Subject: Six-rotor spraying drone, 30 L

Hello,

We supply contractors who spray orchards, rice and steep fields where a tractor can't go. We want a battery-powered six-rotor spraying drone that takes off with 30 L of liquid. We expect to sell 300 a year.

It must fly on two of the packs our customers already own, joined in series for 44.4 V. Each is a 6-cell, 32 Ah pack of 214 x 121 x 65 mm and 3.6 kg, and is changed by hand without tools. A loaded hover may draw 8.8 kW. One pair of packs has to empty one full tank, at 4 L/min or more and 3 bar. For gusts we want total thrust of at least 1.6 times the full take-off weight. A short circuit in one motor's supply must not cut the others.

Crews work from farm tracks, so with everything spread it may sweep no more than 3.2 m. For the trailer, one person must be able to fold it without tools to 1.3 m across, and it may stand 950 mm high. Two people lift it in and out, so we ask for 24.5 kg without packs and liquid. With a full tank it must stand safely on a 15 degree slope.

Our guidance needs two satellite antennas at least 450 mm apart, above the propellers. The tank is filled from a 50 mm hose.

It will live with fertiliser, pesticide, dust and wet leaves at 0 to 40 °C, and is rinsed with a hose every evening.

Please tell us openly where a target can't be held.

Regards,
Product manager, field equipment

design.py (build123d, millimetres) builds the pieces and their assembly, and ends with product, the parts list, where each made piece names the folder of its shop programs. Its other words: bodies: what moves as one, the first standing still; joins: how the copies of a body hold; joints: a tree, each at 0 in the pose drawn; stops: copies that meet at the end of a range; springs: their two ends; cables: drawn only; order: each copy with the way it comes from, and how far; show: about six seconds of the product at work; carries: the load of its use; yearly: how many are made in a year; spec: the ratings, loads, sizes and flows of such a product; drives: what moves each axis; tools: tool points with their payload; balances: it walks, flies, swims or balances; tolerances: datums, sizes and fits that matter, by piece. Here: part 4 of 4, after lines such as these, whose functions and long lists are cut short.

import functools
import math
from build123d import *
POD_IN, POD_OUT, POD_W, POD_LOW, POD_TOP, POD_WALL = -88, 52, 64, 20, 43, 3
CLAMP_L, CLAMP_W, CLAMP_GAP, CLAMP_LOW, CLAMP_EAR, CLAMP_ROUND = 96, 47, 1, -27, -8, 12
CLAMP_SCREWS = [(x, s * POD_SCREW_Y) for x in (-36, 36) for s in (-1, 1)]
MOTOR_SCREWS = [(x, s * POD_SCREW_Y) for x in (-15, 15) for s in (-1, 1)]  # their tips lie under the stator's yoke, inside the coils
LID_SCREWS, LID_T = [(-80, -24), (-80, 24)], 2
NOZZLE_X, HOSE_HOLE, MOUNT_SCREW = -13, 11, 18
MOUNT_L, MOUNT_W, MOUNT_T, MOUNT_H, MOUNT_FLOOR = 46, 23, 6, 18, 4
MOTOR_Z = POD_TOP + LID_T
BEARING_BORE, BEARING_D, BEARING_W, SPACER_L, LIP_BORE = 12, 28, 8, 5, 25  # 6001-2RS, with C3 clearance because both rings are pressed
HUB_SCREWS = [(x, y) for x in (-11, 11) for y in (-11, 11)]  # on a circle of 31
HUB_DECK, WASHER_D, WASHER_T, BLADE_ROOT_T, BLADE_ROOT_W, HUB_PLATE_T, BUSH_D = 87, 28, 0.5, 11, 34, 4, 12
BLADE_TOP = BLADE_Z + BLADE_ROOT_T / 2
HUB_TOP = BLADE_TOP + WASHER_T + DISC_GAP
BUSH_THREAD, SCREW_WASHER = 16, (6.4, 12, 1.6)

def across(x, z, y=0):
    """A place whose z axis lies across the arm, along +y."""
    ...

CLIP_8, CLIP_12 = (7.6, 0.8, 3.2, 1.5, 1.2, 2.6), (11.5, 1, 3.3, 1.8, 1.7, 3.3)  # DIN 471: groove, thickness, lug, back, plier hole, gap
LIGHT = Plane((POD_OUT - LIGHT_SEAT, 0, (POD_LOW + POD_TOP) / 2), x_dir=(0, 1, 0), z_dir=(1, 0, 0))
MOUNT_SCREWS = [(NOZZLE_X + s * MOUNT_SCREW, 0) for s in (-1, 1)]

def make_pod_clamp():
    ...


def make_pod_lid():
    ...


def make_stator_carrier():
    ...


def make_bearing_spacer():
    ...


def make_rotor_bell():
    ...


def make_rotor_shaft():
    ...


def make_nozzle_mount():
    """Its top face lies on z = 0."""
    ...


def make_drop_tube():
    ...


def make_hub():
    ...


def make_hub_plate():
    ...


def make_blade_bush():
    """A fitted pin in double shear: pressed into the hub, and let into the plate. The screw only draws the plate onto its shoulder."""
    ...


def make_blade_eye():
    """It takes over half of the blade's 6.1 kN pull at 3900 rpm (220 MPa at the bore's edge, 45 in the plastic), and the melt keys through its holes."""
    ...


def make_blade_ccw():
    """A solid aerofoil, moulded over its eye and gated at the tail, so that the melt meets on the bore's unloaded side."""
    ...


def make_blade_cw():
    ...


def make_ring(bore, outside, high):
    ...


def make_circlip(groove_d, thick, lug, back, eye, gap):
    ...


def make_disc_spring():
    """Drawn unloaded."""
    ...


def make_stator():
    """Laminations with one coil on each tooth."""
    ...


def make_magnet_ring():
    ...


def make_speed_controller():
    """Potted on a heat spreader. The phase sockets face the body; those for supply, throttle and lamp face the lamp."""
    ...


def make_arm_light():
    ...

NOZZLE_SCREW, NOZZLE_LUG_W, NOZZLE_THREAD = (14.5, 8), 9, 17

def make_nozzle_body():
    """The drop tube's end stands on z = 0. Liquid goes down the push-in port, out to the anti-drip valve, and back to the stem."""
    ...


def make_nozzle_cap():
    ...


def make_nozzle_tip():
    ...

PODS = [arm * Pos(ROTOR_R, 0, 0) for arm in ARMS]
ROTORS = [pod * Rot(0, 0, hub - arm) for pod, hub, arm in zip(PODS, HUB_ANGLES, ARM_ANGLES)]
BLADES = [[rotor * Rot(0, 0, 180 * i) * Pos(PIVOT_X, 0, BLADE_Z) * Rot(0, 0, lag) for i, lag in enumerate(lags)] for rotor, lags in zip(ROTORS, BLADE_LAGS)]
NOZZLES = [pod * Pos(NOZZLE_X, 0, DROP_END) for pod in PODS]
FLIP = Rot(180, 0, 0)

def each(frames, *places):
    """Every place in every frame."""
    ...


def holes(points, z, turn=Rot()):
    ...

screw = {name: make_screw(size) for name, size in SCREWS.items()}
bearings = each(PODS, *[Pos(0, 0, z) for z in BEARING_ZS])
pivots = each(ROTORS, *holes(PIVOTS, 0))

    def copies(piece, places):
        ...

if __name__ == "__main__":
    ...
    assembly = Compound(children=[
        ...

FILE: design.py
        *copies(make_pod_clamp(), PODS),  # Pod clamp
        *copies(screw["Clamp screw"], each(PODS, *holes(CLAMP_SCREWS, CLAMP_EAR, FLIP))),  # Clamp screw
        *copies(make_speed_controller(), PODS),  # Speed controller
        *copies(make_arm_light(), each(PODS, LIGHT.location)),  # Arm light
        *copies(make_pod_lid(), each(PODS, Pos(0, 0, POD_TOP))),  # Pod lid
        *copies(screw["Lid screw"], each(PODS, *holes(LID_SCREWS, MOTOR_Z))),  # Lid screw
        *copies(screw["Motor screw"], each(PODS, *holes(MOTOR_SCREWS, POD_LOW, FLIP))),  # Motor screw
        *copies(make_stator_carrier(), PODS),  # Stator carrier
        *copies(make_stator(), PODS),  # Stator
        *copies(make_ring(17.16, BEARING_D, BEARING_W), bearings),  # Bearing outer ring
        *copies(make_ring(BEARING_BORE, 17.1, BEARING_W), bearings),  # Bearing inner ring
        *copies(make_bearing_spacer(), each(PODS, Pos(0, 0, MOTOR_Z + BEARING_W))),  # Bearing spacer
        *copies(make_rotor_bell(), ROTORS),  # Rotor bell
        *copies(make_magnet_ring(), ROTORS),  # Magnet ring
        *copies(make_rotor_shaft(), ROTORS),  # Rotor shaft
        *copies(make_circlip(*CLIP_12), each(ROTORS, Pos(0, 0, MOTOR_Z - CLIP_12[1]))),  # Shaft circlip
        *copies(make_hub(), ROTORS),  # Hub
        *copies(make_blade_bush(), pivots),  # Blade bush
        *copies(make_ring(BUSH_D, WASHER_D, WASHER_T), each(pivots, Pos(0, 0, HUB_DECK), Pos(0, 0, BLADE_TOP))),  # Blade washer
        *copies(make_disc_spring(), each(pivots, Pos(0, 0, BLADE_TOP + WASHER_T))),  # Disc spring
        *copies(make_blade_eye(), [place for pair in BLADES for place in pair]),  # Blade eye
        *copies(make_blade_ccw(), [place for pair in BLADES[::2] for place in pair]),  # Blade CCW
        *copies(make_blade_cw(), [place for pair in BLADES[1::2] for place in pair]),  # Blade CW
        *copies(make_hub_plate(), each(ROTORS, Pos(0, 0, HUB_TOP))),  # Hub plate
        *copies(screw["Hub screw"], each(ROTORS, *holes(HUB_SCREWS, HUB_TOP + HUB_PLATE_T))),  # Hub screw
        *copies(make_ring(*SCREW_WASHER), each(pivots, Pos(0, 0, HUB_TOP + HUB_PLATE_T))),  # Screw washer
        *copies(screw["Blade screw"], each(pivots, Pos(0, 0, HUB_TOP + HUB_PLATE_T + SCREW_WASHER[2]))),  # Blade screw
        *copies(make_nozzle_mount(), each(PODS, Pos(NOZZLE_X, 0, CLAMP_LOW))),  # Nozzle mount
        *copies(screw["Mount screw"], each(PODS, *holes(MOUNT_SCREWS, CLAMP_LOW - MOUNT_T, FLIP))),  # Mount screw
        *copies(make_drop_tube(), NOZZLES),  # Drop tube
        *copies(make_nozzle_body(), NOZZLES),  # Nozzle body
        *copies(make_nozzle_cap(), NOZZLES),  # Nozzle cap
        *copies(make_nozzle_tip(), NOZZLES),  # Nozzle tip
        *copies(screw["Nozzle screw"], each(NOZZLES, across(*NOZZLE_SCREW, NOZZLE_LUG_W / 2))),  # Nozzle screw
    ])
